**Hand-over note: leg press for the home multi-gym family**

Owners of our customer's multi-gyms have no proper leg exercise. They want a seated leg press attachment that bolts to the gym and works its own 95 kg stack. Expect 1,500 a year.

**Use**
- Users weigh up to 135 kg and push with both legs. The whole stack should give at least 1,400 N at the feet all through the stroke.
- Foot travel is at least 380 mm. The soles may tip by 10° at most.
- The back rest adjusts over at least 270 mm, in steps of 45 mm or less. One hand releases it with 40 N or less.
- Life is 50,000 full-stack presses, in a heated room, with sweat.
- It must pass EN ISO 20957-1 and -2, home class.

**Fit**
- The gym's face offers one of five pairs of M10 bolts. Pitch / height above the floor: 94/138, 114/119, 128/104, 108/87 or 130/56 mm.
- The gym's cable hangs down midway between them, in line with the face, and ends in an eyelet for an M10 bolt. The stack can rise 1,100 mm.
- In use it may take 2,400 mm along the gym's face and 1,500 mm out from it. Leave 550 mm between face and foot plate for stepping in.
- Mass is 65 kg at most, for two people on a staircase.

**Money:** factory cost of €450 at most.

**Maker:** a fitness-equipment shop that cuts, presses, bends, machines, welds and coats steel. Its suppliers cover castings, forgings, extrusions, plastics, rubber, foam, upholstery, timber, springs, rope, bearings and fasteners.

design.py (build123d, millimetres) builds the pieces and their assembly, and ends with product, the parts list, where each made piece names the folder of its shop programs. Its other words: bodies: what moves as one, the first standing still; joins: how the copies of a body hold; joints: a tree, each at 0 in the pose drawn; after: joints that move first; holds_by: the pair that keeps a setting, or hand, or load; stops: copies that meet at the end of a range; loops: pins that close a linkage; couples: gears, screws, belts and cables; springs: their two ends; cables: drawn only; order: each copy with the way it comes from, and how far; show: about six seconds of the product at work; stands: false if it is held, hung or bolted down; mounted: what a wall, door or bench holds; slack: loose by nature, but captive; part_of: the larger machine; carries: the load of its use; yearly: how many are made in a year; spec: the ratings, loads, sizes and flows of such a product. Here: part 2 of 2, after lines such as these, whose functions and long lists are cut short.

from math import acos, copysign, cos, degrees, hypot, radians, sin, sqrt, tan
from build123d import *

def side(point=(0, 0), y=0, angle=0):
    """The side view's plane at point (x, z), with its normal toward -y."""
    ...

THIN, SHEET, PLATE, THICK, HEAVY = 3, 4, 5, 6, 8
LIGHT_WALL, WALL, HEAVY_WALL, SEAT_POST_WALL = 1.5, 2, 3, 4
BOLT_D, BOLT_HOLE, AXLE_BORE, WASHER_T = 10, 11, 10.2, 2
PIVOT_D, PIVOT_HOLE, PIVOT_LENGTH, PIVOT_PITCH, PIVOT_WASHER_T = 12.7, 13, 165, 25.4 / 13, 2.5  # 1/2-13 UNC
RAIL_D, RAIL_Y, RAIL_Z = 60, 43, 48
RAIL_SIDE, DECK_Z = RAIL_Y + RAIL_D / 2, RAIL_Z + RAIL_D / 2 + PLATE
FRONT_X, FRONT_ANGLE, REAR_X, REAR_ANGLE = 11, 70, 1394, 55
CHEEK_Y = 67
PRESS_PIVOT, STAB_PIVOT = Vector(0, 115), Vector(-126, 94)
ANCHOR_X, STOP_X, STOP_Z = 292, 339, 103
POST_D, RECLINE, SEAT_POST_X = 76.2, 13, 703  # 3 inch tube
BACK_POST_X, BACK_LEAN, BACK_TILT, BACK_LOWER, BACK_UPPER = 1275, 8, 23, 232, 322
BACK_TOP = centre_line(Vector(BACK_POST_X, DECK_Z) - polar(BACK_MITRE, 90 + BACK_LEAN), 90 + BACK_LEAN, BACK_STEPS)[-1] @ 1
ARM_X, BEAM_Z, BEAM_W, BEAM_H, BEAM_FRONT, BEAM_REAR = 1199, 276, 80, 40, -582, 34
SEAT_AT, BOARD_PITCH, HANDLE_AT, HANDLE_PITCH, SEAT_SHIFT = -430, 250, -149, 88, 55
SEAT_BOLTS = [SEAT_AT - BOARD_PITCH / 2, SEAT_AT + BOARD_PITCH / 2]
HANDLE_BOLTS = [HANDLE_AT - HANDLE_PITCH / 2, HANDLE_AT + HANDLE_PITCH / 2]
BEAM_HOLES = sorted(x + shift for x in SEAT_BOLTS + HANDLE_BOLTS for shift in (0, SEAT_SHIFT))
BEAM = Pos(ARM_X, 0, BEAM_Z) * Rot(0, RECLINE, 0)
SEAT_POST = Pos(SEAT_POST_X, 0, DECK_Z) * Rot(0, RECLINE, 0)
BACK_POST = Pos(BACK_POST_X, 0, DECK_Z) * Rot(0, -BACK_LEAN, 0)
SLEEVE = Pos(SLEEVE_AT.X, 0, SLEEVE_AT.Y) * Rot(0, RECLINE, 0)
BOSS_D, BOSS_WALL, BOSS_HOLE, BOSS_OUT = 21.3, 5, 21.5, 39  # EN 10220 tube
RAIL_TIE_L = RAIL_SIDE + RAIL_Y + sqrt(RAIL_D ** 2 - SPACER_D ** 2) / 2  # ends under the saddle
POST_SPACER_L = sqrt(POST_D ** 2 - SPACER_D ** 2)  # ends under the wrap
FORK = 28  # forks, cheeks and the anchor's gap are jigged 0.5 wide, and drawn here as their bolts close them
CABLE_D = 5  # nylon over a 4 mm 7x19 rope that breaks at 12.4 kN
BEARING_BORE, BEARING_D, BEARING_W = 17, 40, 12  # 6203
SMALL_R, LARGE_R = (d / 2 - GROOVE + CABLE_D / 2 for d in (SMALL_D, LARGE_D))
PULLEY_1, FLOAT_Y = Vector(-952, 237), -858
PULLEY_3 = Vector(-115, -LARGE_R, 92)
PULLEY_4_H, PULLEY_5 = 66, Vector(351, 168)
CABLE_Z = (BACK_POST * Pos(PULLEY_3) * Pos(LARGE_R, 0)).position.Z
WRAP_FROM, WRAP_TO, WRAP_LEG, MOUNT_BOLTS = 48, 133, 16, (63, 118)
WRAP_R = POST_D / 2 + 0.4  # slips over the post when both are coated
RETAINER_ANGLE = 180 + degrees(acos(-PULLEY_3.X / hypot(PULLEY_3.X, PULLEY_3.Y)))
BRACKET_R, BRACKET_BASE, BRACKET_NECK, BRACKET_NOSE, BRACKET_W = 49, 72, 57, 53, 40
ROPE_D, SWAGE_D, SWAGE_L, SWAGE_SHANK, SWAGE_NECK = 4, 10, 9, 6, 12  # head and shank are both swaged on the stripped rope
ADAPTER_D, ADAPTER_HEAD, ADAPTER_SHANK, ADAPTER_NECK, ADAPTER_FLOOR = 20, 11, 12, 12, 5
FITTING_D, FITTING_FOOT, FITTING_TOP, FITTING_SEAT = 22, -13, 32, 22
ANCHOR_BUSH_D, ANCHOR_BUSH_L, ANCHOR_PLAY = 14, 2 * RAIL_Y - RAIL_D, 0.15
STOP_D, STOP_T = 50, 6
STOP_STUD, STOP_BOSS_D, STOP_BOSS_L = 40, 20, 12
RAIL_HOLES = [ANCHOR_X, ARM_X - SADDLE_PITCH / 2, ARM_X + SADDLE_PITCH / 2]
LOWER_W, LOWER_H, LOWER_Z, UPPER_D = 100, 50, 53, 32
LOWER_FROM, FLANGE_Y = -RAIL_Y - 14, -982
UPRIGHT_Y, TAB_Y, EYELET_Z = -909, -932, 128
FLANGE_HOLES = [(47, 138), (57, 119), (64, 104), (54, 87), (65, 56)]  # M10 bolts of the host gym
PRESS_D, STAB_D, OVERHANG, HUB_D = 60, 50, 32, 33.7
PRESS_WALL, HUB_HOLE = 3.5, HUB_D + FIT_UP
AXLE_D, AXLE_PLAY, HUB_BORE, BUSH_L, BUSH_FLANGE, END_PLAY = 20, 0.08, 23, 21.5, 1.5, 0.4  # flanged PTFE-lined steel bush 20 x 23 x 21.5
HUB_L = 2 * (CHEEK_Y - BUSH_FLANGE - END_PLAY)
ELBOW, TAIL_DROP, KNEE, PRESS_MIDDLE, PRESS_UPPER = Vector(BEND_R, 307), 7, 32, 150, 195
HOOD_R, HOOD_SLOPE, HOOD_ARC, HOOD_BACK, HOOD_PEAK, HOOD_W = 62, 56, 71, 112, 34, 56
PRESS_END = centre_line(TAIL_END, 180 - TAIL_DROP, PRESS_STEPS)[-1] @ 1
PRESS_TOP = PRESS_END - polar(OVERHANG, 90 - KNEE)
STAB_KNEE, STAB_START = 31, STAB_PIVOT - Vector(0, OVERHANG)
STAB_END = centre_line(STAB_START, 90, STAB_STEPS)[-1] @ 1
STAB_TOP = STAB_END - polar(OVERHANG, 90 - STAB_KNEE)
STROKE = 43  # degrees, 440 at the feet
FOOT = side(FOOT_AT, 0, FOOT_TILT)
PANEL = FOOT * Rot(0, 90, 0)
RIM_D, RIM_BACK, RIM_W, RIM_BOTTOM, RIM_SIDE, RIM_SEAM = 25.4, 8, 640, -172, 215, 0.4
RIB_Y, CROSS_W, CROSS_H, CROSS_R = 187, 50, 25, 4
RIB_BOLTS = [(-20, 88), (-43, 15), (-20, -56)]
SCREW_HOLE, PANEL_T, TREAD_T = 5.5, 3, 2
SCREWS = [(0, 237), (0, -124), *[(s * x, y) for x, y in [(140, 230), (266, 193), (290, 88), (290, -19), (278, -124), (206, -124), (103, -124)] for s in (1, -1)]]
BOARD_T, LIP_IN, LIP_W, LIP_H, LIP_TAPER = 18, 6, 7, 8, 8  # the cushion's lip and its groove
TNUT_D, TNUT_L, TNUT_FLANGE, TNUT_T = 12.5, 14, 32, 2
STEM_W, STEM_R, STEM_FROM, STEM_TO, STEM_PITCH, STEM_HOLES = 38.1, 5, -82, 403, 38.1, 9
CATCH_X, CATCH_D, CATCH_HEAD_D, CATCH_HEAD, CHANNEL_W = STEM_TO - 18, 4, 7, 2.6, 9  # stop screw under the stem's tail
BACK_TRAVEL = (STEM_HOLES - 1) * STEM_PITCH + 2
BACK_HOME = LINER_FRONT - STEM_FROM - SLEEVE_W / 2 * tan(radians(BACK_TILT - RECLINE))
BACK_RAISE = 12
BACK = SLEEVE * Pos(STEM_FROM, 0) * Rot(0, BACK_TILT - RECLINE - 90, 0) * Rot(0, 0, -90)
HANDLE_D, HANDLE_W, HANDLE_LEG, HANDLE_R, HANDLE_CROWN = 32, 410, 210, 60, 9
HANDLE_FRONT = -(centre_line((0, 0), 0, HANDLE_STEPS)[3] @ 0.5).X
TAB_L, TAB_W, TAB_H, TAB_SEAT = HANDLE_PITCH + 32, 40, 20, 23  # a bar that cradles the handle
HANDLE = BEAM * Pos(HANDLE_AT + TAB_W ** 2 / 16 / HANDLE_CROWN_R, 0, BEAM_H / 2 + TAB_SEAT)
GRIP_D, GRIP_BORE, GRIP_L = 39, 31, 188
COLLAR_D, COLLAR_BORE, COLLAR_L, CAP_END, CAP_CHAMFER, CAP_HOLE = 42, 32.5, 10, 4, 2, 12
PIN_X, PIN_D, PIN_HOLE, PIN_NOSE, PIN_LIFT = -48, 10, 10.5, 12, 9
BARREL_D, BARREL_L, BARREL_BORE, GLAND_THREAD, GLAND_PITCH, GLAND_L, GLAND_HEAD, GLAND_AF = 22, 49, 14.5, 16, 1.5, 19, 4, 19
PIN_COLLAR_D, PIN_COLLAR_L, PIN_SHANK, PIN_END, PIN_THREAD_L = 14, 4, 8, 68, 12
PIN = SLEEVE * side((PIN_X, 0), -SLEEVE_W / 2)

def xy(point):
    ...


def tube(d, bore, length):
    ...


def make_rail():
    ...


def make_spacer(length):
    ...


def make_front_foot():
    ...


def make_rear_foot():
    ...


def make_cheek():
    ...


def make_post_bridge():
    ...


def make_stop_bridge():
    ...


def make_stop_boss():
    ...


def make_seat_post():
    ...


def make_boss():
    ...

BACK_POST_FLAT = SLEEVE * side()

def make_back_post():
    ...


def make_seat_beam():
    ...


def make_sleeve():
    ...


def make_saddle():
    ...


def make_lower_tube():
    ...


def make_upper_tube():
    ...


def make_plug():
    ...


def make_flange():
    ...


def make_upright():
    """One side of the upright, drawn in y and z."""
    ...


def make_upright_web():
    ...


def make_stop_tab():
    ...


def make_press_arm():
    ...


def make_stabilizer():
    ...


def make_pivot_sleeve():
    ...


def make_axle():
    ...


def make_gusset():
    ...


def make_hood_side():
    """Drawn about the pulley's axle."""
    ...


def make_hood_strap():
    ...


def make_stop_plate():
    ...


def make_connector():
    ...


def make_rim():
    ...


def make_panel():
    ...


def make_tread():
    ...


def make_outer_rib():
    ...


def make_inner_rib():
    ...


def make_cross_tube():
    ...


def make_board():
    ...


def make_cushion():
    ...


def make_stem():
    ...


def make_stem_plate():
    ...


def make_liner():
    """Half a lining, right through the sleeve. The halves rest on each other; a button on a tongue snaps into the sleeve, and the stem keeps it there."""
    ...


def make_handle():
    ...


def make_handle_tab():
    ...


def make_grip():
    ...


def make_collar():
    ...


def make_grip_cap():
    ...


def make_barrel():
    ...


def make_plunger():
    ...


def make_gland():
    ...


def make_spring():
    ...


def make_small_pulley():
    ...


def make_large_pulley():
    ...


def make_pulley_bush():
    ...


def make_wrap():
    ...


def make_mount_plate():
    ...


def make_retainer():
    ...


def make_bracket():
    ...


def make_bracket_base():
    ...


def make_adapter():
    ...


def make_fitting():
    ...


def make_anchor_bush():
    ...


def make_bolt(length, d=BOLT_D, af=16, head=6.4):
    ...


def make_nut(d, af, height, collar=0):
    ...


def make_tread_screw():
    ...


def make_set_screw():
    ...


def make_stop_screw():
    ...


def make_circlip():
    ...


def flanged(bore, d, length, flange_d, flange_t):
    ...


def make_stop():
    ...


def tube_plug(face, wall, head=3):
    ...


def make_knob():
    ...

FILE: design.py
# ---------------------------------------------------------------- places

def pair(place, inner, t):
    """Two plates of thickness t, to either side of place, with their inner faces at +-inner."""
    return [place * Pos(0, 0, inner), place * Pos(0, 0, -inner - t)]


def ends(place, half):
    return [place * Pos(0, 0, half), place * Rot(180, 0, 0) * Pos(0, 0, half)]


def across(y, z):
    """A place on the side arm's middle plane, with its normal toward -x."""
    return Pos(ARM_X, y, z) * Rot(0, -90, 0) * Rot(0, 0, 90)


FLIP = Rot(180, 0, 0)
FLOAT = across(FLOAT_Y, CABLE_Z)

PULLEYS = [across(*xy(PULLEY_1)), FLOAT, BACK_POST * Pos(PULLEY_3), SEAT_POST * side((0, PULLEY_4_H)), side(PULLEY_5)]
PIVOTS = [side(p) for p in (PRESS_PIVOT, PRESS_TOP, STAB_PIVOT, STAB_TOP)]
BOARDS = [BEAM * Pos(SEAT_AT, 0, BEAM_H / 2) * Rot(0, 0, 90), BACK * Pos(0, BACK_RAISE, HEAVY)]
GRIPS = [HANDLE * Pos(HANDLE_FRONT, s * HANDLE_W / 2) * Rot(0, 90, 0) for s in (-1, 1)]
COLLAR_AT = COLLAR_L + GRIP_L
ADAPTER = FLOAT * Pos(BRACKET_BASE - HEAVY, 0) * Rot(0, -90, 0)
ANCHOR = Pos(ANCHOR_X, 0, RAIL_Z)
STOPS = [Pos(STOP_X, 0, STOP_Z), Pos(ARM_X, FLOAT_Y - BRACKET_NOSE, CABLE_Z) * Rot(-90, 0, 0)]
FORK_OUT = FORK / 2 + THIN

# M10 bolts: job, body, length, the face under the head's washer, and the grip where a locknut is used; the others take threadlocker
# The pulleys' bolts are tightened to 45 N m; that of pulley 3, which overhangs, has its plain shank in the plate
# The host cable's M10 eyelet swings on the plain shank of its bolt, whose locknut is only run up snug
BOLTS = [
    *[("rib", "foot plate", 30, at, 2 * PLATE) for p in RIB_BOLTS for at in ends(FOOT * Pos(*p), CHEEK_Y + PLATE)],
    *[("back", "back", 25, BOARDS[1] * Pos(0, s * BOARD_PITCH / 2, -HEAVY) * FLIP, None) for s in (1, -1)],
    ("pulley 1", "frame", 50, PULLEYS[0] * Pos(0, 0, FORK_OUT), 2 * FORK_OUT),
    ("pulley 2", "bracket", 50, PULLEYS[1] * Pos(0, 0, FORK_OUT), 2 * FORK_OUT),
    ("pulley 3", "frame", 55, PULLEYS[2] * Pos(0, 0, FORK / 2 + HEAVY), FORK + HEAVY),
    ("pulley 4", "frame", 95, PULLEYS[3] * Pos(0, 0, BOSS_OUT), 2 * BOSS_OUT),
    ("pulley 5", "press arm", 50, PULLEYS[4] * Pos(0, 0, FORK_OUT), 2 * FORK_OUT),
    ("eyelet", "frame", 55, across(PULLEY_1.X, EYELET_Z) * Pos(0, 0, FORK_OUT), 2 * FORK_OUT),
    *[("seat", "frame", 60, BEAM * Pos(x, 0, -BEAM_H / 2) * FLIP, None) for x in SEAT_BOLTS],
    *[("handle", "frame", 80, BEAM * Pos(x, 0, BEAM_H / 2 + TAB_H), BEAM_H + TAB_H) for x in HANDLE_BOLTS],
    *[("mount", "frame", 100, BACK_POST * side((0, h), -WRAP_R - THIN), 2 * (WRAP_R + THIN)) for h in MOUNT_BOLTS],
    ("arm", "frame", 100, side((ARM_X, BEAM_Z), BEAM_W / 2) * FLIP, None),
    *[("arm", "frame", 165, side((x, RAIL_Z), RAIL_SIDE) * FLIP, 2 * RAIL_SIDE + THIN) for x in RAIL_HOLES[1:]],
    ("anchor", "frame", 165, side((ANCHOR_X, RAIL_Z), -RAIL_SIDE), 2 * RAIL_SIDE),
]
NUT_SEATS = [at * FLIP * Pos(0, 0, grip) for *_, at, grip in BOLTS if grip]


def bolts(length):
    bolt = make_bolt(length)
    return [at * Pos(0, 0, WASHER_T) * bolt for _, _, size, at, _ in BOLTS if size == length]


def copies(piece, places):
    return [place * piece for place in places]


if __name__ == "__main__":
    upright_plane = Pos(ARM_X, 0) * Rot(0, 90, 0) * Rot(0, 0, 90)
    assembly = Compound(children=[
        *copies(make_rail(), [Pos(0, s * RAIL_Y, RAIL_Z) for s in (-1, 1)]),  # Rail
        *copies(make_spacer(RAIL_D), ends(side((ANCHOR_X, RAIL_Z)), RAIL_Y - RAIL_D / 2)),  # Rail spacer
        *copies(make_spacer(RAIL_TIE_L), [side((x, RAIL_Z), RAIL_SIDE) for x in RAIL_HOLES[1:]]),  # Rail tie
        Pos(FRONT_X, 0) * make_front_foot(),  # Front foot
        Pos(REAR_X, 0) * Rot(0, 0, 180) * make_rear_foot(),  # Rear foot
        *copies(make_cheek(), pair(side(), CHEEK_Y, PLATE)),  # Cheek
        *copies(make_post_bridge(), [Pos(x, 0, DECK_Z) * FLIP for x in (SEAT_POST_X, BACK_POST_X - 2)]),  # Post bridge
        Pos(STOP_X, 0, DECK_Z) * FLIP * make_stop_bridge(),  # Stop bridge
        *copies(make_stop_boss(), [Pos(STOP_X, 0, DECK_Z - PLATE) * FLIP, side((ARM_X, CABLE_Z), TAB_Y - PLATE)]),  # Stop boss
        SEAT_POST * make_seat_post(),  # Seat post
        *copies(make_boss(), ends(PULLEYS[3], FORK / 2)),  # Boss
        BACK_POST_FLAT * make_back_post(),  # Back post
        *copies(make_spacer(POST_SPACER_L), [BACK_POST * side((0, h), POST_SPACER_L / 2) for h in MOUNT_BOLTS]),  # Post spacer
        BEAM * make_seat_beam(),  # Seat beam
        *copies(make_spacer(BEAM_H), [BEAM * Pos(x, 0, -BEAM_H / 2) for x in BEAM_HOLES]),  # Beam spacer
        side((ARM_X, BEAM_Z), BEAM_W / 2) * make_spacer(BEAM_W),  # Arm spacer
        SLEEVE * make_sleeve(),  # Sleeve
        PIN * make_barrel(),  # Barrel
        Pos(ARM_X, -RAIL_Y, RAIL_Z) * make_saddle(),  # Saddle
        Pos(ARM_X, 0, LOWER_Z) * make_lower_tube(),  # Lower tube
        side((ARM_X, BEAM_Z), -BEAM_W / 2) * make_upper_tube(),  # Upper tube
        side((ARM_X, BEAM_Z), -BEAM_W / 2) * make_plug(),  # Plug
        side((ARM_X, 0), FLANGE_Y) * make_flange(),  # Flange
        *copies(make_upright(), pair(upright_plane, FORK / 2, THIN)),  # Upright
        side((ARM_X, BEAM_Z), UPRIGHT_Y + PLATE) * make_upright_web(),  # Upright web
        side((ARM_X, CABLE_Z), TAB_Y) * make_stop_tab(),  # Stop tab
        side() * make_press_arm(),  # Press arm
        side() * make_stabilizer(),  # Stabilizer
        *copies(make_pivot_sleeve(), [at * Pos(0, 0, -HUB_L / 2) for at in PIVOTS]),  # Pivot sleeve
        *copies(make_axle(), [at * Pos(0, 0, -CHEEK_Y) for at in PIVOTS]),  # Axle
        *copies(make_gusset(), pair(side(), PRESS_D / 2, HEAVY)),  # Gusset
        *copies(make_hood_side(), pair(PULLEYS[4], FORK / 2, THIN)),  # Hood side

        side(PULLEY_5, 0, HOOD_SLOPE) * Pos(0, HOOD_R + THIN) * Rot(90, 0, 0) * make_hood_strap(),  # Hood strap
        Pos(STOP_X - 5, 0, STOP_Z) * make_stop_plate(),  # Stop plate
        *copies(make_connector(), pair(FOOT, CHEEK_Y, PLATE)),  # Connector plate
        PANEL * Pos(0, 0, -RIM_BACK) * make_rim(),  # Rim
        PANEL * make_panel(),  # Panel

        PANEL * Pos(0, 0, PANEL_T) * make_tread(),  # Tread
        *copies(make_outer_rib(), pair(FOOT, RIB_Y, SHEET)),  # Outer rib
        *copies(make_inner_rib(), pair(FOOT, CHEEK_Y - PLATE, PLATE)),  # Inner rib
        FOOT * Pos(-CROSS_H / 2, 0) * make_cross_tube(),  # Cross tube
        *copies(make_board(), BOARDS),  # Board
        *copies(make_cushion(), [at * Pos(0, 0, BOARD_T) for at in BOARDS]),  # Cushion
        SLEEVE * make_stem(),  # Stem
        BACK * make_stem_plate(),  # Stem plate
        *copies(make_liner(), [SLEEVE * FLIP, SLEEVE]),  # Liner
        HANDLE * make_handle(),  # Handle
        BEAM * Pos(HANDLE_AT, 0, BEAM_H / 2) * make_handle_tab(),  # Handle tab
        *copies(make_grip(), [at * Pos(0, 0, COLLAR_L) for at in GRIPS]),  # Grip
        *copies(make_collar(), [at * Pos(0, 0, COLLAR_AT) for at in GRIPS]),  # Collar
        *copies(make_grip_cap(), GRIPS),  # Grip cap
        PIN * make_plunger(),  # Plunger
        PIN * Pos(0, 0, PIN_COLLAR_L) * make_spring(),  # Spring
        PIN * Pos(0, 0, BARREL_L) * make_gland(),  # Gland
        *copies(make_small_pulley(), PULLEYS[:2]),  # Small pulley
        *copies(make_large_pulley(), PULLEYS[2:]),  # Large pulley
        *copies(make_pulley_bush(), [end for at in PULLEYS for end in ends(at, 0)]),  # Pulley bush
        BACK_POST * side((0, (WRAP_FROM + WRAP_TO) / 2), WRAP_R + THIN, 180) * make_wrap(),  # Wrap
        BACK_POST * Pos(0, 0, PULLEY_3.Z + FORK / 2) * make_mount_plate(),  # Mount plate
        BACK_POST * Pos(0, 0, PULLEY_3.Z) * Rot(0, 0, RETAINER_ANGLE) * Rot(0, 90, 0) * Pos(0, 0, WRAP_R + THIN) * make_retainer(),  # Retainer
        *copies(make_bracket(), ends(FLOAT, -FORK_OUT)),  # Bracket half
        ADAPTER * Pos(0, 0, -HEAVY) * make_bracket_base(),  # Bracket base
        ADAPTER * make_adapter(),  # Adapter
        ANCHOR * make_fitting(),  # End fitting
        side((ANCHOR_X, RAIL_Z), ANCHOR_BUSH_L / 2) * make_anchor_bush(),  # Anchor bush
        *copies(flanged(ROPE_D, SWAGE_SHANK, SWAGE_NECK, SWAGE_D, SWAGE_L), [ANCHOR * Pos(0, 0, FITTING_SEAT) * FLIP, ADAPTER * Pos(0, 0, ADAPTER_FLOOR)]),  # Cable stop
        *copies(tube(24.4, BEARING_BORE, BEARING_W), [at * Pos(0, 0, -BEARING_W / 2) for at in PULLEYS]),  # Bearing inner
        *copies(tube(BEARING_D, 24.6, BEARING_W), [at * Pos(0, 0, -BEARING_W / 2) for at in PULLEYS]),  # Bearing outer
        *copies(make_circlip(), [at * Pos(0, 0, BEARING_W / 2) for at in PULLEYS]),  # Circlip
        *copies(flanged(AXLE_D, HUB_BORE + 0.05, BUSH_L - BUSH_FLANGE, 30, BUSH_FLANGE), [end for at in PIVOTS for end in ends(at, HUB_L / 2)]),  # Pivot bush
        *copies(make_stop(), STOPS),  # Stop
        *copies(make_nut(BOLT_D, 16, 5), [Pos(STOP_X, 0, DECK_Z), side((ARM_X, CABLE_Z), TAB_Y) * FLIP]),  # Jam nut
        PIN * Pos(0, 0, PIN_END - PIN_THREAD_L) * Rot(0, 0, 30) * make_knob(),  # Knob
        side(BACK_TOP, 0, -BACK_TILT) * Rot(-90, 0, 0) * tube_plug(Circle(POST_D / 2), HEAVY_WALL),  # Post cap
        side(PRESS_END, 0, -KNEE) * Rot(-90, 0, 0) * tube_plug(Circle(PRESS_D / 2), PRESS_WALL),  # Press arm cap
        *copies(tube_plug(Circle(STAB_D / 2), WALL), [side(STAB_START) * Rot(90, 0, 0), side(STAB_END, 0, -STAB_KNEE) * Rot(-90, 0, 0)]),  # Stabilizer cap
        BEAM * Pos(BEAM_FRONT, 0) * Rot(0, -90, 0) * tube_plug(SlotOverall(BEAM_W, BEAM_H, rotation=90), WALL, 8),  # Beam cap
        SLEEVE * Pos(STEM_TO, 0) * Rot(0, 90, 0) * tube_plug(RectangleRounded(STEM_W, STEM_W, STEM_R), HEAVY_WALL),  # Stem cap
        *copies(flanged(BOLT_D, TNUT_D + 0.04, TNUT_L, TNUT_FLANGE, TNUT_T), [at * Pos(0, s * BOARD_PITCH / 2, BOARD_T - TNUT_T) for at in BOARDS for s in (1, -1)]),  # Tee nut
        *copies(make_set_screw(), [at * Pos(HANDLE_D / 2 + 5, 0, z + COLLAR_L / 2) * Rot(0, 90, 0) for at in GRIPS for z in (0, COLLAR_AT)]),  # Set screw
        SLEEVE * Pos(CATCH_X, 0, -STEM_W / 2) * FLIP * make_stop_screw(),  # Stop screw
        *copies(make_tread_screw(), [PANEL * Pos(*p, PANEL_T + TREAD_T) for p in SCREWS]),  # Tread screw
        *copies(make_nut(5, 8, 4.7, 1.5), [PANEL * Pos(*p) * FLIP for p in SCREWS]),  # Tread nut
        *copies(make_bolt(PIVOT_LENGTH, PIVOT_D, 19.05, 7.9), [at * Pos(0, 0, CHEEK_Y + PLATE + PIVOT_WASHER_T) for at in PIVOTS]),  # Pivot bolt
        *copies(tube(32, 13.5, PIVOT_WASHER_T), [end for at in PIVOTS for end in ends(at, CHEEK_Y + PLATE)]),  # Pivot washer
        *copies(make_nut(PIVOT_D, 19.05, 9, 3), [at * FLIP * Pos(0, 0, CHEEK_Y + PLATE + PIVOT_WASHER_T) for at in PIVOTS]),  # Pivot nut
        *bolts(25),  # Bolt M10x25
        *bolts(30),  # Bolt M10x30
        *bolts(50),  # Bolt M10x50
        *bolts(55),  # Bolt M10x55
        *bolts(60),  # Bolt M10x60
        *bolts(80),  # Bolt M10x80
        *bolts(95),  # Bolt M10x95
        *bolts(100),  # Bolt M10x100
        *bolts(165),  # Bolt M10x165
        *copies(tube(20, 10.5, WASHER_T), [at for *_, at, _ in BOLTS]),  # Head washer
        *copies(tube(20, 10.5, WASHER_T), NUT_SEATS),  # Nut washer
        *copies(make_nut(BOLT_D, 16, 8.4, 3), [at * Pos(0, 0, WASHER_T) for at in NUT_SEATS]),  # Locknut
    ])


def n(piece, *numbers):
    return [f"{piece}-{i}" for i in numbers or (1,)]


def way(place, x=0, y=0, z=1):
    return (place * Pos(x, y, z)).position - place.position


def put(names, direction=None, travel=40):
    return {"put": names, "from": direction, "travel": travel} if direction else {"put": names}


def group(name, *steps):
    return {"group": name, "steps": list(steps)}


def hardware(i):
    """Head washer, bolt, and the other washer and locknut if it has them."""
    size, so_far = BOLTS[i][2], BOLTS[:i + 1]
    nuts = sum(bool(b[4]) for b in so_far)
    return n("Head washer", i + 1) + n(f"Bolt M10x{size}", sum(b[2] == size for b in so_far)) + (n("Nut washer", nuts) + n("Locknut", nuts) if BOLTS[i][4] else [])


def hardware_on(body):
    return [name for i, bolt in enumerate(BOLTS) if bolt[1] == body for name in hardware(i)]


def bolted(job):
    return [put([name], way(at, z=sign), travel) for i, (its_job, _, size, at, _) in enumerate(BOLTS) if its_job == job
            for name, sign, travel in zip(hardware(i), (1, 1, -1, -1), (5, size + 5, 20, 20))]


def pivot_hardware(i):
    return n("Pivot washer", 2 * i - 1) + n("Pivot bolt", i) + n("Pivot washer", 2 * i) + n("Pivot nut", i)


def pivoted(i):
    return [put([name], d, travel) for name, d, travel in zip(pivot_hardware(i), (NEAR, NEAR, FAR, FAR), (5, PIVOT_LENGTH + 5, 20, 20))]


def bushed(*pivots):
    return [put(n("Pivot bush", *[2 * i - 1 for i in pivots]), NEAR), put(n("Pivot bush", *[2 * i for i in pivots]), FAR), put(n("Axle", *pivots), NEAR, 140)]


def wheel(i):
    return n("Small pulley", i) if i < 3 else n("Large pulley", i - 2)


def hub(i):
    return n("Bearing inner", i) + n("Pulley bush", 2 * i - 1, 2 * i)


def hung(i, direction, travel):
    at = PULLEYS[i - 1]
    return [group(f"pulley {i}", put(wheel(i)), put(n("Bearing inner", i) + n("Bearing outer", i), way(at)), put(n("Circlip", i), way(at)),
                  put(n("Pulley bush", 2 * i - 1), way(at)), put(n("Pulley bush", 2 * i), way(at, z=-1))),
            put([f"@pulley {i}"], direction, travel), *bolted(f"pulley {i}")]


def joined(how, *rows):
    """Each row: a copy, then the copies joined to it."""
    return [[first, other, how] for first, *others in (row.split(", ") for row in rows) for other in others]


def on_pulley(i, body, angle, turn):
    at = PULLEYS[i - 1] * Rot(0, 0, angle) * Pos(LARGE_R, 0)
    return [body, at.position, way(at, 0, turn, 0)]


def thread(male, d, pitch, start, end):
    return {"threads": [{"male": male, "d": d, "pitch": pitch, "from": [0, 0, start], "to": [0, 0, end]}]}


def made(names, material, finish, **more):
    return {name: {"folder": name.lower().replace(" ", "_"), "material": material, "finish": finish, **more} for name in names.split(", ")}


def bought(name, finish, material, **more):
    return {"bought": name, "finish": finish, "material": material, **more}


NEAR, FAR, ABOVE, BELOW, FRONT, REAR = (0, -1, 0), (0, 1, 0), (0, 0, 1), (0, 0, -1), (-1, 0, 0), (1, 0, 0)
FORWARD, BACKWARD, BEHIND = way(BEAM, -1, 0, 0), way(BEAM, 1, 0, 0), way(PANEL, z=-1)
STEEL, STRONG_STEEL, TURNING_STEEL, PAINT, ZINC = "mild steel S235", "structural steel S355", "free-cutting steel 11SMnPb30", "#e2e2e6 paint", "zinc steel"
EVERY_SCREW, SPACERS = range(1, len(SCREWS) + 1), n("Beam spacer", *range(1, len(BEAM_HOLES) + 1))
DRAW = 10.9  # mm of cable for each degree of the press arm: the mean of 8.9 at rest to 11.6
SMALL_TURN, LARGE_TURN = (round(degrees(DRAW * STROKE / r)) for r in (SMALL_R, LARGE_R))
PUSH = {"press": STROKE, "pulley 1": -2 * SMALL_TURN, "pulley 2": SMALL_TURN, "pulley 3": LARGE_TURN, "pulley 4": -LARGE_TURN, "pulley 5": LARGE_TURN / 2}
FULL_PUSH = 2600  # N from both legs against the whole stack, late in the stroke and with friction

product = {
    "name": "Leg press attachment for a multi-gym",
    "yearly": 1500,
    "part_of": "multi-gym",
    "pieces": {
        **made("Front foot, Rear foot, Cheek, Stop bridge, Stop boss, Boss, Back post, Saddle, Lower tube, Upper tube, Plug, "
               "Flange, Upright, Upright web, Stop tab, Rail spacer, Rail tie, Post spacer, Beam spacer, Arm spacer, Stabilizer, Pivot sleeve, Stop plate, "
               "Connector plate, Rim, Outer rib, Cross tube, Wrap, Retainer", STEEL, PAINT),
        **made("Rail, Post bridge, Seat post, Seat beam, Sleeve, Press arm, Gusset, Hood side, Hood strap, Inner rib, Stem, Stem plate, Handle, Handle tab, "
               "Mount plate, Bracket half, Bracket base", STRONG_STEEL, PAINT),
        **made("Panel", STRONG_STEEL, "#a4a8c8 paint"),  # sprayed over the weldment's powder coat
        **made("Barrel", STEEL, PAINT, **thread(False, GLAND_THREAD, GLAND_PITCH, BARREL_L - GLAND_L - 2, BARREL_L)),
        **made("Gland", TURNING_STEEL, ZINC, **thread(True, GLAND_THREAD, GLAND_PITCH, -GLAND_L, -3)),
        **made("Plunger, Pulley bush, Adapter, End fitting", TURNING_STEEL, ZINC),
        **made("Axle", STEEL, "blackened steel"),
        **made("Anchor bush", "brass C360", "brass"),
        **made("Collar, Grip cap", "aluminium 6061-T6", "aluminium"),
        **made("Small pulley, Large pulley", "PA6-GF30", "black plastic"),
        **made("Liner", "acetal (POM)", "black plastic"),
        **made("Tread", "rubber EPDM", "black rubber"),
        **made("Grip", "rubber EPDM", "#3c3c48 plastic"),  # dark grey rubber
        **made("Cushion", "foam", "#1c1c1e plastic"),  # integral-skin polyurethane, 300 kg/m3, whose dense skin is its cover
        **made("Board", "plywood", "#2c2c36 paint"),
        **made("Spring", "spring steel", "steel"),
        "Cable stop": bought("swaged shank stop for 4 mm wire rope, holds 12 kN", ZINC, "steel"),  # comes swaged on the cable, whose pull seats it
        "Bearing inner": {"bought": "BEARING 6203"},
        "Bearing outer": {"bought": "BEARING 6203"},
        "Circlip": bought("circlip DIN 472 40 x 1.75", "blackened steel", "spring steel", flexible=True),  # has two lugs for the pliers
        "Pivot bush": bought("flanged steel bush 20 x 23 x 21.5, lined with PTFE", "steel", "steel"),
        # A steel disc with a rubber face
        "Stop": bought("rubber-faced levelling foot 50, stud M10 x 40", "light grey plastic", "steel", **thread(True, BOLT_D, 1.5, -STOP_T, -STOP_T - STOP_STUD)),
        "Knob": bought("T-handle 64, M8 insert", "#d8142c plastic", "PA6", **thread(False, PIN_SHANK, 1.25, 0, PIN_THREAD_L)),
        # Their ribs are drawn as the tube flattens them
        **{name: bought(f"ribbed tube plug {size}", "black plastic", "LDPE") for name, size in
           [("Post cap", "76 round"), ("Press arm cap", "60 round"), ("Stabilizer cap", "50 round"), ("Beam cap", "80 x 40 flat oval"), ("Stem cap", "38 square")]},
        "Tee nut": bought("pronged tee nut M10, flange 32", ZINC, "steel", **thread(False, BOLT_D, 1.5, -TNUT_L, TNUT_T)),  # four prongs bite into the board
        "Pivot bolt": bought("hex bolt 1/2-13 x 165, grade 5", ZINC, "steel", **thread(True, PIVOT_D, PIVOT_PITCH, 32 - PIVOT_LENGTH, -PIVOT_LENGTH)),
        "Pivot washer": bought("flat washer 1/2 inch", ZINC, "steel"),
        "Pivot nut": bought("thin nylon-insert locknut 1/2-13, ASME B18.16.6 NTE", ZINC, "steel", **thread(False, PIVOT_D, PIVOT_PITCH, 0, 9)),
        "Bolt M10x165": bought("hex bolt M10 x 165, class 8.8", ZINC, "steel", **thread(True, BOLT_D, 1.5, -133, -165)),
        "Bolt M10x55": bought("part-threaded hex bolt M10 x 55, class 8.8", ZINC, "steel", **thread(True, BOLT_D, 1.5, -29, -55)),
        "Stop screw": bought("cheese head screw ISO 1207 M4 x 6", ZINC, "steel", **thread(True, CATCH_D, 0.7, 0, -6)),  # on threadlocker
        **{f"Bolt M10x{size}": {"bought": f"ISO4017 M10x{size}"} for size in (25, 30, 50, 60, 80, 95, 100)},
        **{name: {"bought": standard} for name, standard in
           [("Head washer", "ISO7089 M10"), ("Nut washer", "ISO7089 M10"), ("Locknut", "ISO7040 M10"), ("Jam nut", "ISO4035 M10"),
            ("Set screw", "ISO4026 M4x5"), ("Tread screw", "ISO7380 M5x16"), ("Tread nut", "ISO7040 M5")]},
    },
    "bodies": {
        "frame": n("Rail"),
        "press arm": n("Press arm") + n("Press arm cap") + n("Pivot sleeve", 1, 2) + n("Pivot bush", 1, 2, 3, 4) + n("Gusset", 1, 2) + n("Hood side", 1, 2)
        + n("Hood strap") + n("Stop plate") + hub(5) + hardware_on("press arm"),
        "stabilizer": n("Stabilizer") + n("Stabilizer cap", 1, 2) + n("Pivot sleeve", 3, 4) + n("Pivot bush", 5, 6, 7, 8),
        "foot plate": n("Connector plate", 1, 2) + n("Rim") + n("Panel") + n("Tread") + n("Outer rib", 1, 2) + n("Inner rib", 1, 2) + n("Cross tube")
        + n("Tread screw", *EVERY_SCREW) + n("Tread nut", *EVERY_SCREW) + n("Axle", 2, 4) + pivot_hardware(2) + pivot_hardware(4) + hardware_on("foot plate"),
        "back": n("Stem") + n("Stem plate") + n("Stem cap") + n("Stop screw") + n("Board", 2) + n("Cushion", 2) + n("Tee nut", 3, 4) + hardware_on("back"),
        "pin": n("Plunger") + n("Knob"),
        "bracket": n("Bracket half", 1, 2) + n("Bracket base") + hub(2) + hardware_on("bracket"),
        "adapter": n("Adapter") + n("Cable stop", 2),
        "fitting": n("End fitting") + n("Cable stop"),
        **{f"pulley {i}": wheel(i) + n("Bearing outer", i) + n("Circlip", i) for i in range(1, 6)},
    },
    "joins": [
        *joined("weld",  # MIG, in jigs; the rim's two ends are butt-welded as well
                *[f"Rail-{i}, Front foot-1, Rear foot-1, Post bridge-1, Post bridge-2, Stop bridge-1, Rail spacer-{i}, Rail tie-1, Rail tie-2" for i in (1, 2)],
                "Stop bridge-1, Stop boss-1", "Stop tab-1, Stop boss-2",
                "Front foot-1, Cheek-1, Cheek-2", "Seat post-1, Post bridge-1, Boss-1, Boss-2, Seat beam-1",
                "Back post-1, Post bridge-2, Seat beam-1, Sleeve-1, Post spacer-1, Post spacer-2", "Sleeve-1, Barrel-1", ", ".join(n("Seat beam") + n("Arm spacer") + SPACERS),
                "Lower tube-1, Saddle-1, Flange-1, Upright-1, Upright-2", "Upper tube-1, Plug-1, Upright web-1",
                *[f"Upright-{i}, Flange-1, Upright web-1, Stop tab-1" for i in (1, 2)],
                "Press arm-1, Pivot sleeve-2, Gusset-1, Gusset-2, Hood strap-1", "Pivot sleeve-1, Gusset-1, Gusset-2",
                *[f"Hood side-{i}, Hood strap-1, Stop plate-1" for i in (1, 2)], "Stabilizer-1, Pivot sleeve-3, Pivot sleeve-4",
                "Panel-1, Rim-1, Outer rib-1, Outer rib-2, Inner rib-1, Inner rib-2", "Cross tube-1, Outer rib-1, Outer rib-2, Inner rib-1, Inner rib-2",
                "Stem-1, Stem plate-1", "Handle-1, Handle tab-1", "Wrap-1, Mount plate-1, Retainer-1", "Bracket half-1, Bracket half-2",
                "Bracket base-1, Bracket half-1, Bracket half-2"),
        *joined("press",
                *[f"Pivot sleeve-{i}, Pivot bush-{2 * i - 1}, Pivot bush-{2 * i}" for i in range(1, 5)],
                *[f"{wheel(i)[0]}, Bearing outer-{i}" for i in range(1, 6)],
                "Back post-1, Post cap-1", "Press arm-1, Press arm cap-1", "Stabilizer-1, Stabilizer cap-1, Stabilizer cap-2", "Seat beam-1, Beam cap-1",
                "Stem-1, Stem cap-1", "Handle-1, Grip-1, Grip-2",
                "Board-1, Tee nut-1, Tee nut-2", "Board-2, Tee nut-3, Tee nut-4"),
        *joined("glue", "Board-1, Cushion-1", "Board-2, Cushion-2", "Panel-1, Tread-1"),  # contact adhesive over the whole face
        *joined("snap", *[f"{wheel(i)[0]}, Circlip-{i}" for i in range(1, 6)], "Sleeve-1, Liner-1, Liner-2"),
    ],

    "joints": [
        # The stack's top plate alone, 4.5 kg, returns the arm
        {"name": "press", "type": "hinge", "on": "frame", "moves": "press arm", "at": PIVOTS[0].position, "axis": NEAR, "range": [0, STROKE], "holds_by": "load"},
        {"name": "ankle", "type": "hinge", "on": "press arm", "moves": "foot plate", "at": PIVOTS[1].position, "axis": NEAR},
        {"name": "stabilizer", "type": "hinge", "on": "frame", "moves": "stabilizer", "at": PIVOTS[2].position, "axis": NEAR},
        # The bracket has no guide: it hangs between this cable and the host's, which pull it along a straight line
        {"name": "float", "type": "slide", "on": "frame", "moves": "bracket", "at": FLOAT.position, "axis": FAR, "range": [0, DRAW * STROKE], "slack": True},
        {"name": "swivel", "type": "hinge", "on": "bracket", "moves": "adapter", "at": ADAPTER.position, "axis": FAR, "slack": True},
        {"name": "anchor", "type": "hinge", "on": "frame", "moves": "fitting", "at": ANCHOR.position, "axis": NEAR, "slack": True},
        {"name": "pin", "type": "slide", "on": "frame", "moves": "pin", "at": PIN.position, "axis": NEAR, "range": [0, PIN_LIFT]},
        {"name": "back", "type": "slide", "on": "frame", "moves": "back", "at": SLEEVE.position, "axis": FORWARD, "range": [-BACK_HOME, BACK_TRAVEL],
         "after": {"pin": PIN_LIFT}, "holds_by": ["Plunger-1", "Stem-1"]},
        *[{"name": f"pulley {i}", "type": "hinge", "on": on, "moves": f"pulley {i}", "at": at.position, "axis": way(at)}
          for i, (at, on) in enumerate(zip(PULLEYS, ("frame", "bracket", "frame", "frame", "press arm")), 1)],
    ],
    "loops": [{"between": ["stabilizer", "foot plate"], "at": PIVOTS[3].position, "axis": NEAR}],
    "stops": [
        {"joint": "press", "at": 0, "between": ["Stop plate-1", "Stop-1"]},
        {"joint": "press", "at": STROKE, "between": ["Gusset-1", "Front foot-1"]},
        {"joint": "back", "at": -BACK_HOME, "between": ["Stem plate-1", "Liner-2"]},
        {"joint": "back", "at": BACK_TRAVEL, "between": ["Stop screw-1", "Liner-1"]},
        {"joint": "float", "at": 0, "between": ["Bracket half-1", "Stop-2"]},
        {"joint": "pin", "at": 0, "between": ["Plunger-1", "Sleeve-1"]},
        {"joint": "pin", "at": PIN_LIFT, "between": ["Plunger-1", "Gland-1"]},
    ],
    "couples": [
        {"follows": "float", "drive": "press", "ratio": DRAW, "cable": True},
    ],
    "springs": [{"copy": "Spring-1", "from": ["pin", (PIN * Pos(0, 0, PIN_COLLAR_L)).position], "to": ["frame", (PIN * Pos(0, 0, BARREL_L - GLAND_L)).position]}],
    # The host's own cable comes down under pulley 1, turns round pulley 2 and ends on the eyelet bolt
    "cables": [{"d": CABLE_D, "finish": "black plastic", "through": [
        ["fitting", (ANCHOR * Pos(0, 0, FITTING_SEAT - SWAGE_L)).position, ABOVE],
        *[on_pulley(5, "press arm", angle, -1) for angle in (176, 125, 72)],
        *[on_pulley(4, "frame", angle + RECLINE, 1) for angle in (252, 278)],
        *[on_pulley(3, "frame", angle, -1) for angle in (90, 45, 0)],
        ["bracket", (ADAPTER * Pos(0, 0, -ADAPTER_NECK)).position, NEAR], ["adapter", (ADAPTER * Pos(0, 0, ADAPTER_FLOOR + SWAGE_L)).position, NEAR]]}],
    "order": [
        # Base frame
        put(n("Rail", 1, 2)), put(n("Rail spacer"), NEAR, 70), put(n("Rail spacer", 2) + n("Rail tie", 1, 2), FAR, 160),
        group("stop bridge", put(n("Stop bridge")), put(n("Stop boss"), BELOW)), put(["@stop bridge"], ABOVE, 60), put(n("Post bridge", 1, 2), ABOVE, 60),
        put(n("Front foot"), FRONT), put(n("Rear foot"), REAR), put(n("Cheek", 1, 2), FRONT),
        group("seat post", put(n("Seat post")), put(n("Boss"), NEAR), put(n("Boss", 2), FAR)), put(["@seat post"], ABOVE),
        group("back post", put(n("Back post")), put(n("Post spacer", 1, 2), NEAR, 90), put(n("Sleeve"), BACKWARD, 150), put(n("Barrel"), NEAR)), put(["@back post"], ABOVE),
        group("beam", put(n("Seat beam")), put(SPACERS, way(BEAM), 50), put(n("Arm spacer"), NEAR, 90)), put(["@beam"], FORWARD, 80),
        put(n("Post cap"), way(side(BACK_TOP, 0, -BACK_TILT), 0, 1, 0)), put(n("Beam cap"), FORWARD),
        *[put(n("Liner", i), FORWARD, 220) for i in (1, 2)],
        group("arm stop", put(n("Stop")), put(n("Jam nut"), BELOW)), put(["@arm stop"], ABOVE, 60),
        *hung(4, way(SEAT_POST, -1, 0, 0), 110),
        # Side arm
        group("side arm", put(n("Lower tube")), put(n("Saddle"), FAR), put(n("Flange"), NEAR), put(n("Upright"), ABOVE),
              group("stop tab", put(n("Stop tab")), put(n("Stop boss", 2), NEAR)), put(["@stop tab"], FRONT), put(n("Upright", 2), FRONT),
              put(n("Upright web"), FAR), put(n("Upper tube"), ABOVE), put(n("Plug"), FAR),
              group("bracket stop", put(n("Stop", 2)), put(n("Jam nut", 2), NEAR)), put(["@bracket stop"], FAR, 60),
              *bolted("eyelet"), *hung(1, NEAR, 90)),
        put(["@side arm"], NEAR), *bolted("arm"),
        # Cable drive
        group("mount", put(n("Wrap")), put(n("Retainer"), way(BACK_POST, -1, 0, 0)), put(n("Mount plate"), way(BACK_POST, -1, 0, 0)), *hung(3, way(BACK_POST, -1, 0, 0), 60)),
        put(["@mount"], way(BACK_POST, -1, 0, 0), 70), *bolted("mount"),
        # The cable's end goes through the bracket's base, the adapter goes onto it sideways, and both are drawn back into the hole
        group("bracket", put(n("Bracket half")), put(n("Bracket base"), way(FLOAT)), put(n("Bracket half", 2), way(FLOAT)),
              group("adapter", put(n("Adapter")), {"put": n("Cable stop", 2), "path": [way(ADAPTER, z=ADAPTER_HEAD - ADAPTER_FLOOR + 1), way(ADAPTER, 0, -ADAPTER_D, 0)]}),
              put(["@adapter"], NEAR), *hung(2, ABOVE, 110)),
        put(["@bracket"], FRONT, 60),
        group("anchor", put(n("End fitting")), {"put": n("Cable stop"), "path": [(0, 0, SWAGE_L / 2 - FITTING_SEAT), (0, -FITTING_D, 0)]}, put(n("Anchor bush"), NEAR)),
        put(["@anchor"], ABOVE, 60), *bolted("anchor"),
        # Linkage
        group("press arm", put(n("Press arm")), put(n("Pivot sleeve", 2), NEAR, 110), put(n("Gusset"), NEAR), put(n("Gusset", 2), FAR), put(n("Pivot sleeve"), NEAR, 110),
              group("hood", put(n("Hood strap")), put(n("Hood side"), NEAR), put(n("Hood side", 2), FAR), put(n("Stop plate"), BELOW)), put(["@hood"], REAR),
              *bushed(1, 2), put(n("Press arm cap"), way(side(PRESS_END, 0, -KNEE), 0, 1, 0)), *hung(5, way(side(PULLEY_5, 0, HOOD_SLOPE - HOOD_ARC), 1, 0, 0), 120)),
        put(["@press arm"], ABOVE, 80), *pivoted(1),
        group("stabilizer", put(n("Stabilizer")), put(n("Pivot sleeve", 3, 4), NEAR, 110), *bushed(3, 4),
              put(n("Stabilizer cap"), BELOW), put(n("Stabilizer cap", 2), way(side(STAB_END, 0, -STAB_KNEE), 0, 1, 0))),
        put(["@stabilizer"], FRONT, 80), *pivoted(3),
        group("foot plate", put(n("Panel")), put(n("Rim") + n("Outer rib", 1, 2), BEHIND), put(n("Cross tube"), BEHIND, 80), put(n("Inner rib", 1, 2), BEHIND),
              put(n("Tread"), way(PANEL)), put(n("Tread screw", *EVERY_SCREW), way(PANEL)), put(n("Tread nut", *EVERY_SCREW), BEHIND, 12),
              put(n("Connector plate", 1, 2), BEHIND), *bolted("rib")),
        put(["@foot plate"], way(PANEL), 260), *pivoted(2), *pivoted(4),
        # Seat and back
        group("handle", put(n("Handle")), put(n("Handle tab"), way(BEAM, z=-1)), put(n("Collar", 1, 2), FORWARD, 220), put(n("Grip", 1, 2), FORWARD, 210),
              put(n("Grip cap", 1, 2), FORWARD), put(n("Set screw", 1, 2, 3, 4), way(BEAM, z=-1))),
        put(["@handle"], way(BEAM)), *bolted("handle"),
        group("seat", put(n("Board")), put(n("Tee nut", 1, 2), way(BEAM))), put(["@seat"], way(BEAM)), *bolted("seat"), put(n("Cushion"), way(BEAM)),
        group("back", put(n("Stem")), put(n("Stem plate"), FORWARD), put(n("Stem cap"), BACKWARD),
              group("back board", put(n("Board", 2)), put(n("Tee nut", 3, 4), way(BACK))), put(["@back board"], way(BACK)), *bolted("back"), put(n("Cushion", 2), way(BACK))),
        put(["@back"], FORWARD, 500), put(n("Stop screw"), way(SLEEVE, z=-1), 15),
        put(n("Plunger"), NEAR, 60), put(n("Spring"), NEAR, 70), put(n("Gland"), NEAR), put(n("Knob"), NEAR),
    ],
    "show": [
        {"move": {"pin": PIN_LIFT}, "seconds": 0.4}, {"move": {"back": 2 * STEM_PITCH}, "seconds": 0.8}, {"move": {"pin": 0}, "seconds": 0.3},
        *[{"move": {joint: share * turn for joint, turn in PUSH.items()}, "seconds": 1.2} for share in (1, 0, 1, 0)],
    ],
    "carries": [{"on": ["Cushion-1"], "newtons": 1350}],
    "stands": False,
    "mounted": ["Flange-1"],  # the host holds the flange, and the two feet stand on the floor
    "spec": {
        # Both legs push, against a 95 kg stack on two strands
        "work": [{"drive": "press", "by": "foot", "out": "float", "travel": DRAW * STROKE, "newtons": 1860}],
        "loads": [{"on": "Tread-1", "newtons": FULL_PUSH, "way": BEHIND}, {"on": "Cushion-2", "newtons": FULL_PUSH, "way": way(BACK, z=-1)},
                  {"on": "Grip-1", "newtons": 500, "way": way(BEAM)}],
        "mates": [["Flange-1", f"holes {2 * FLANGE_HOLES[-1][0]}"]],
    },
}
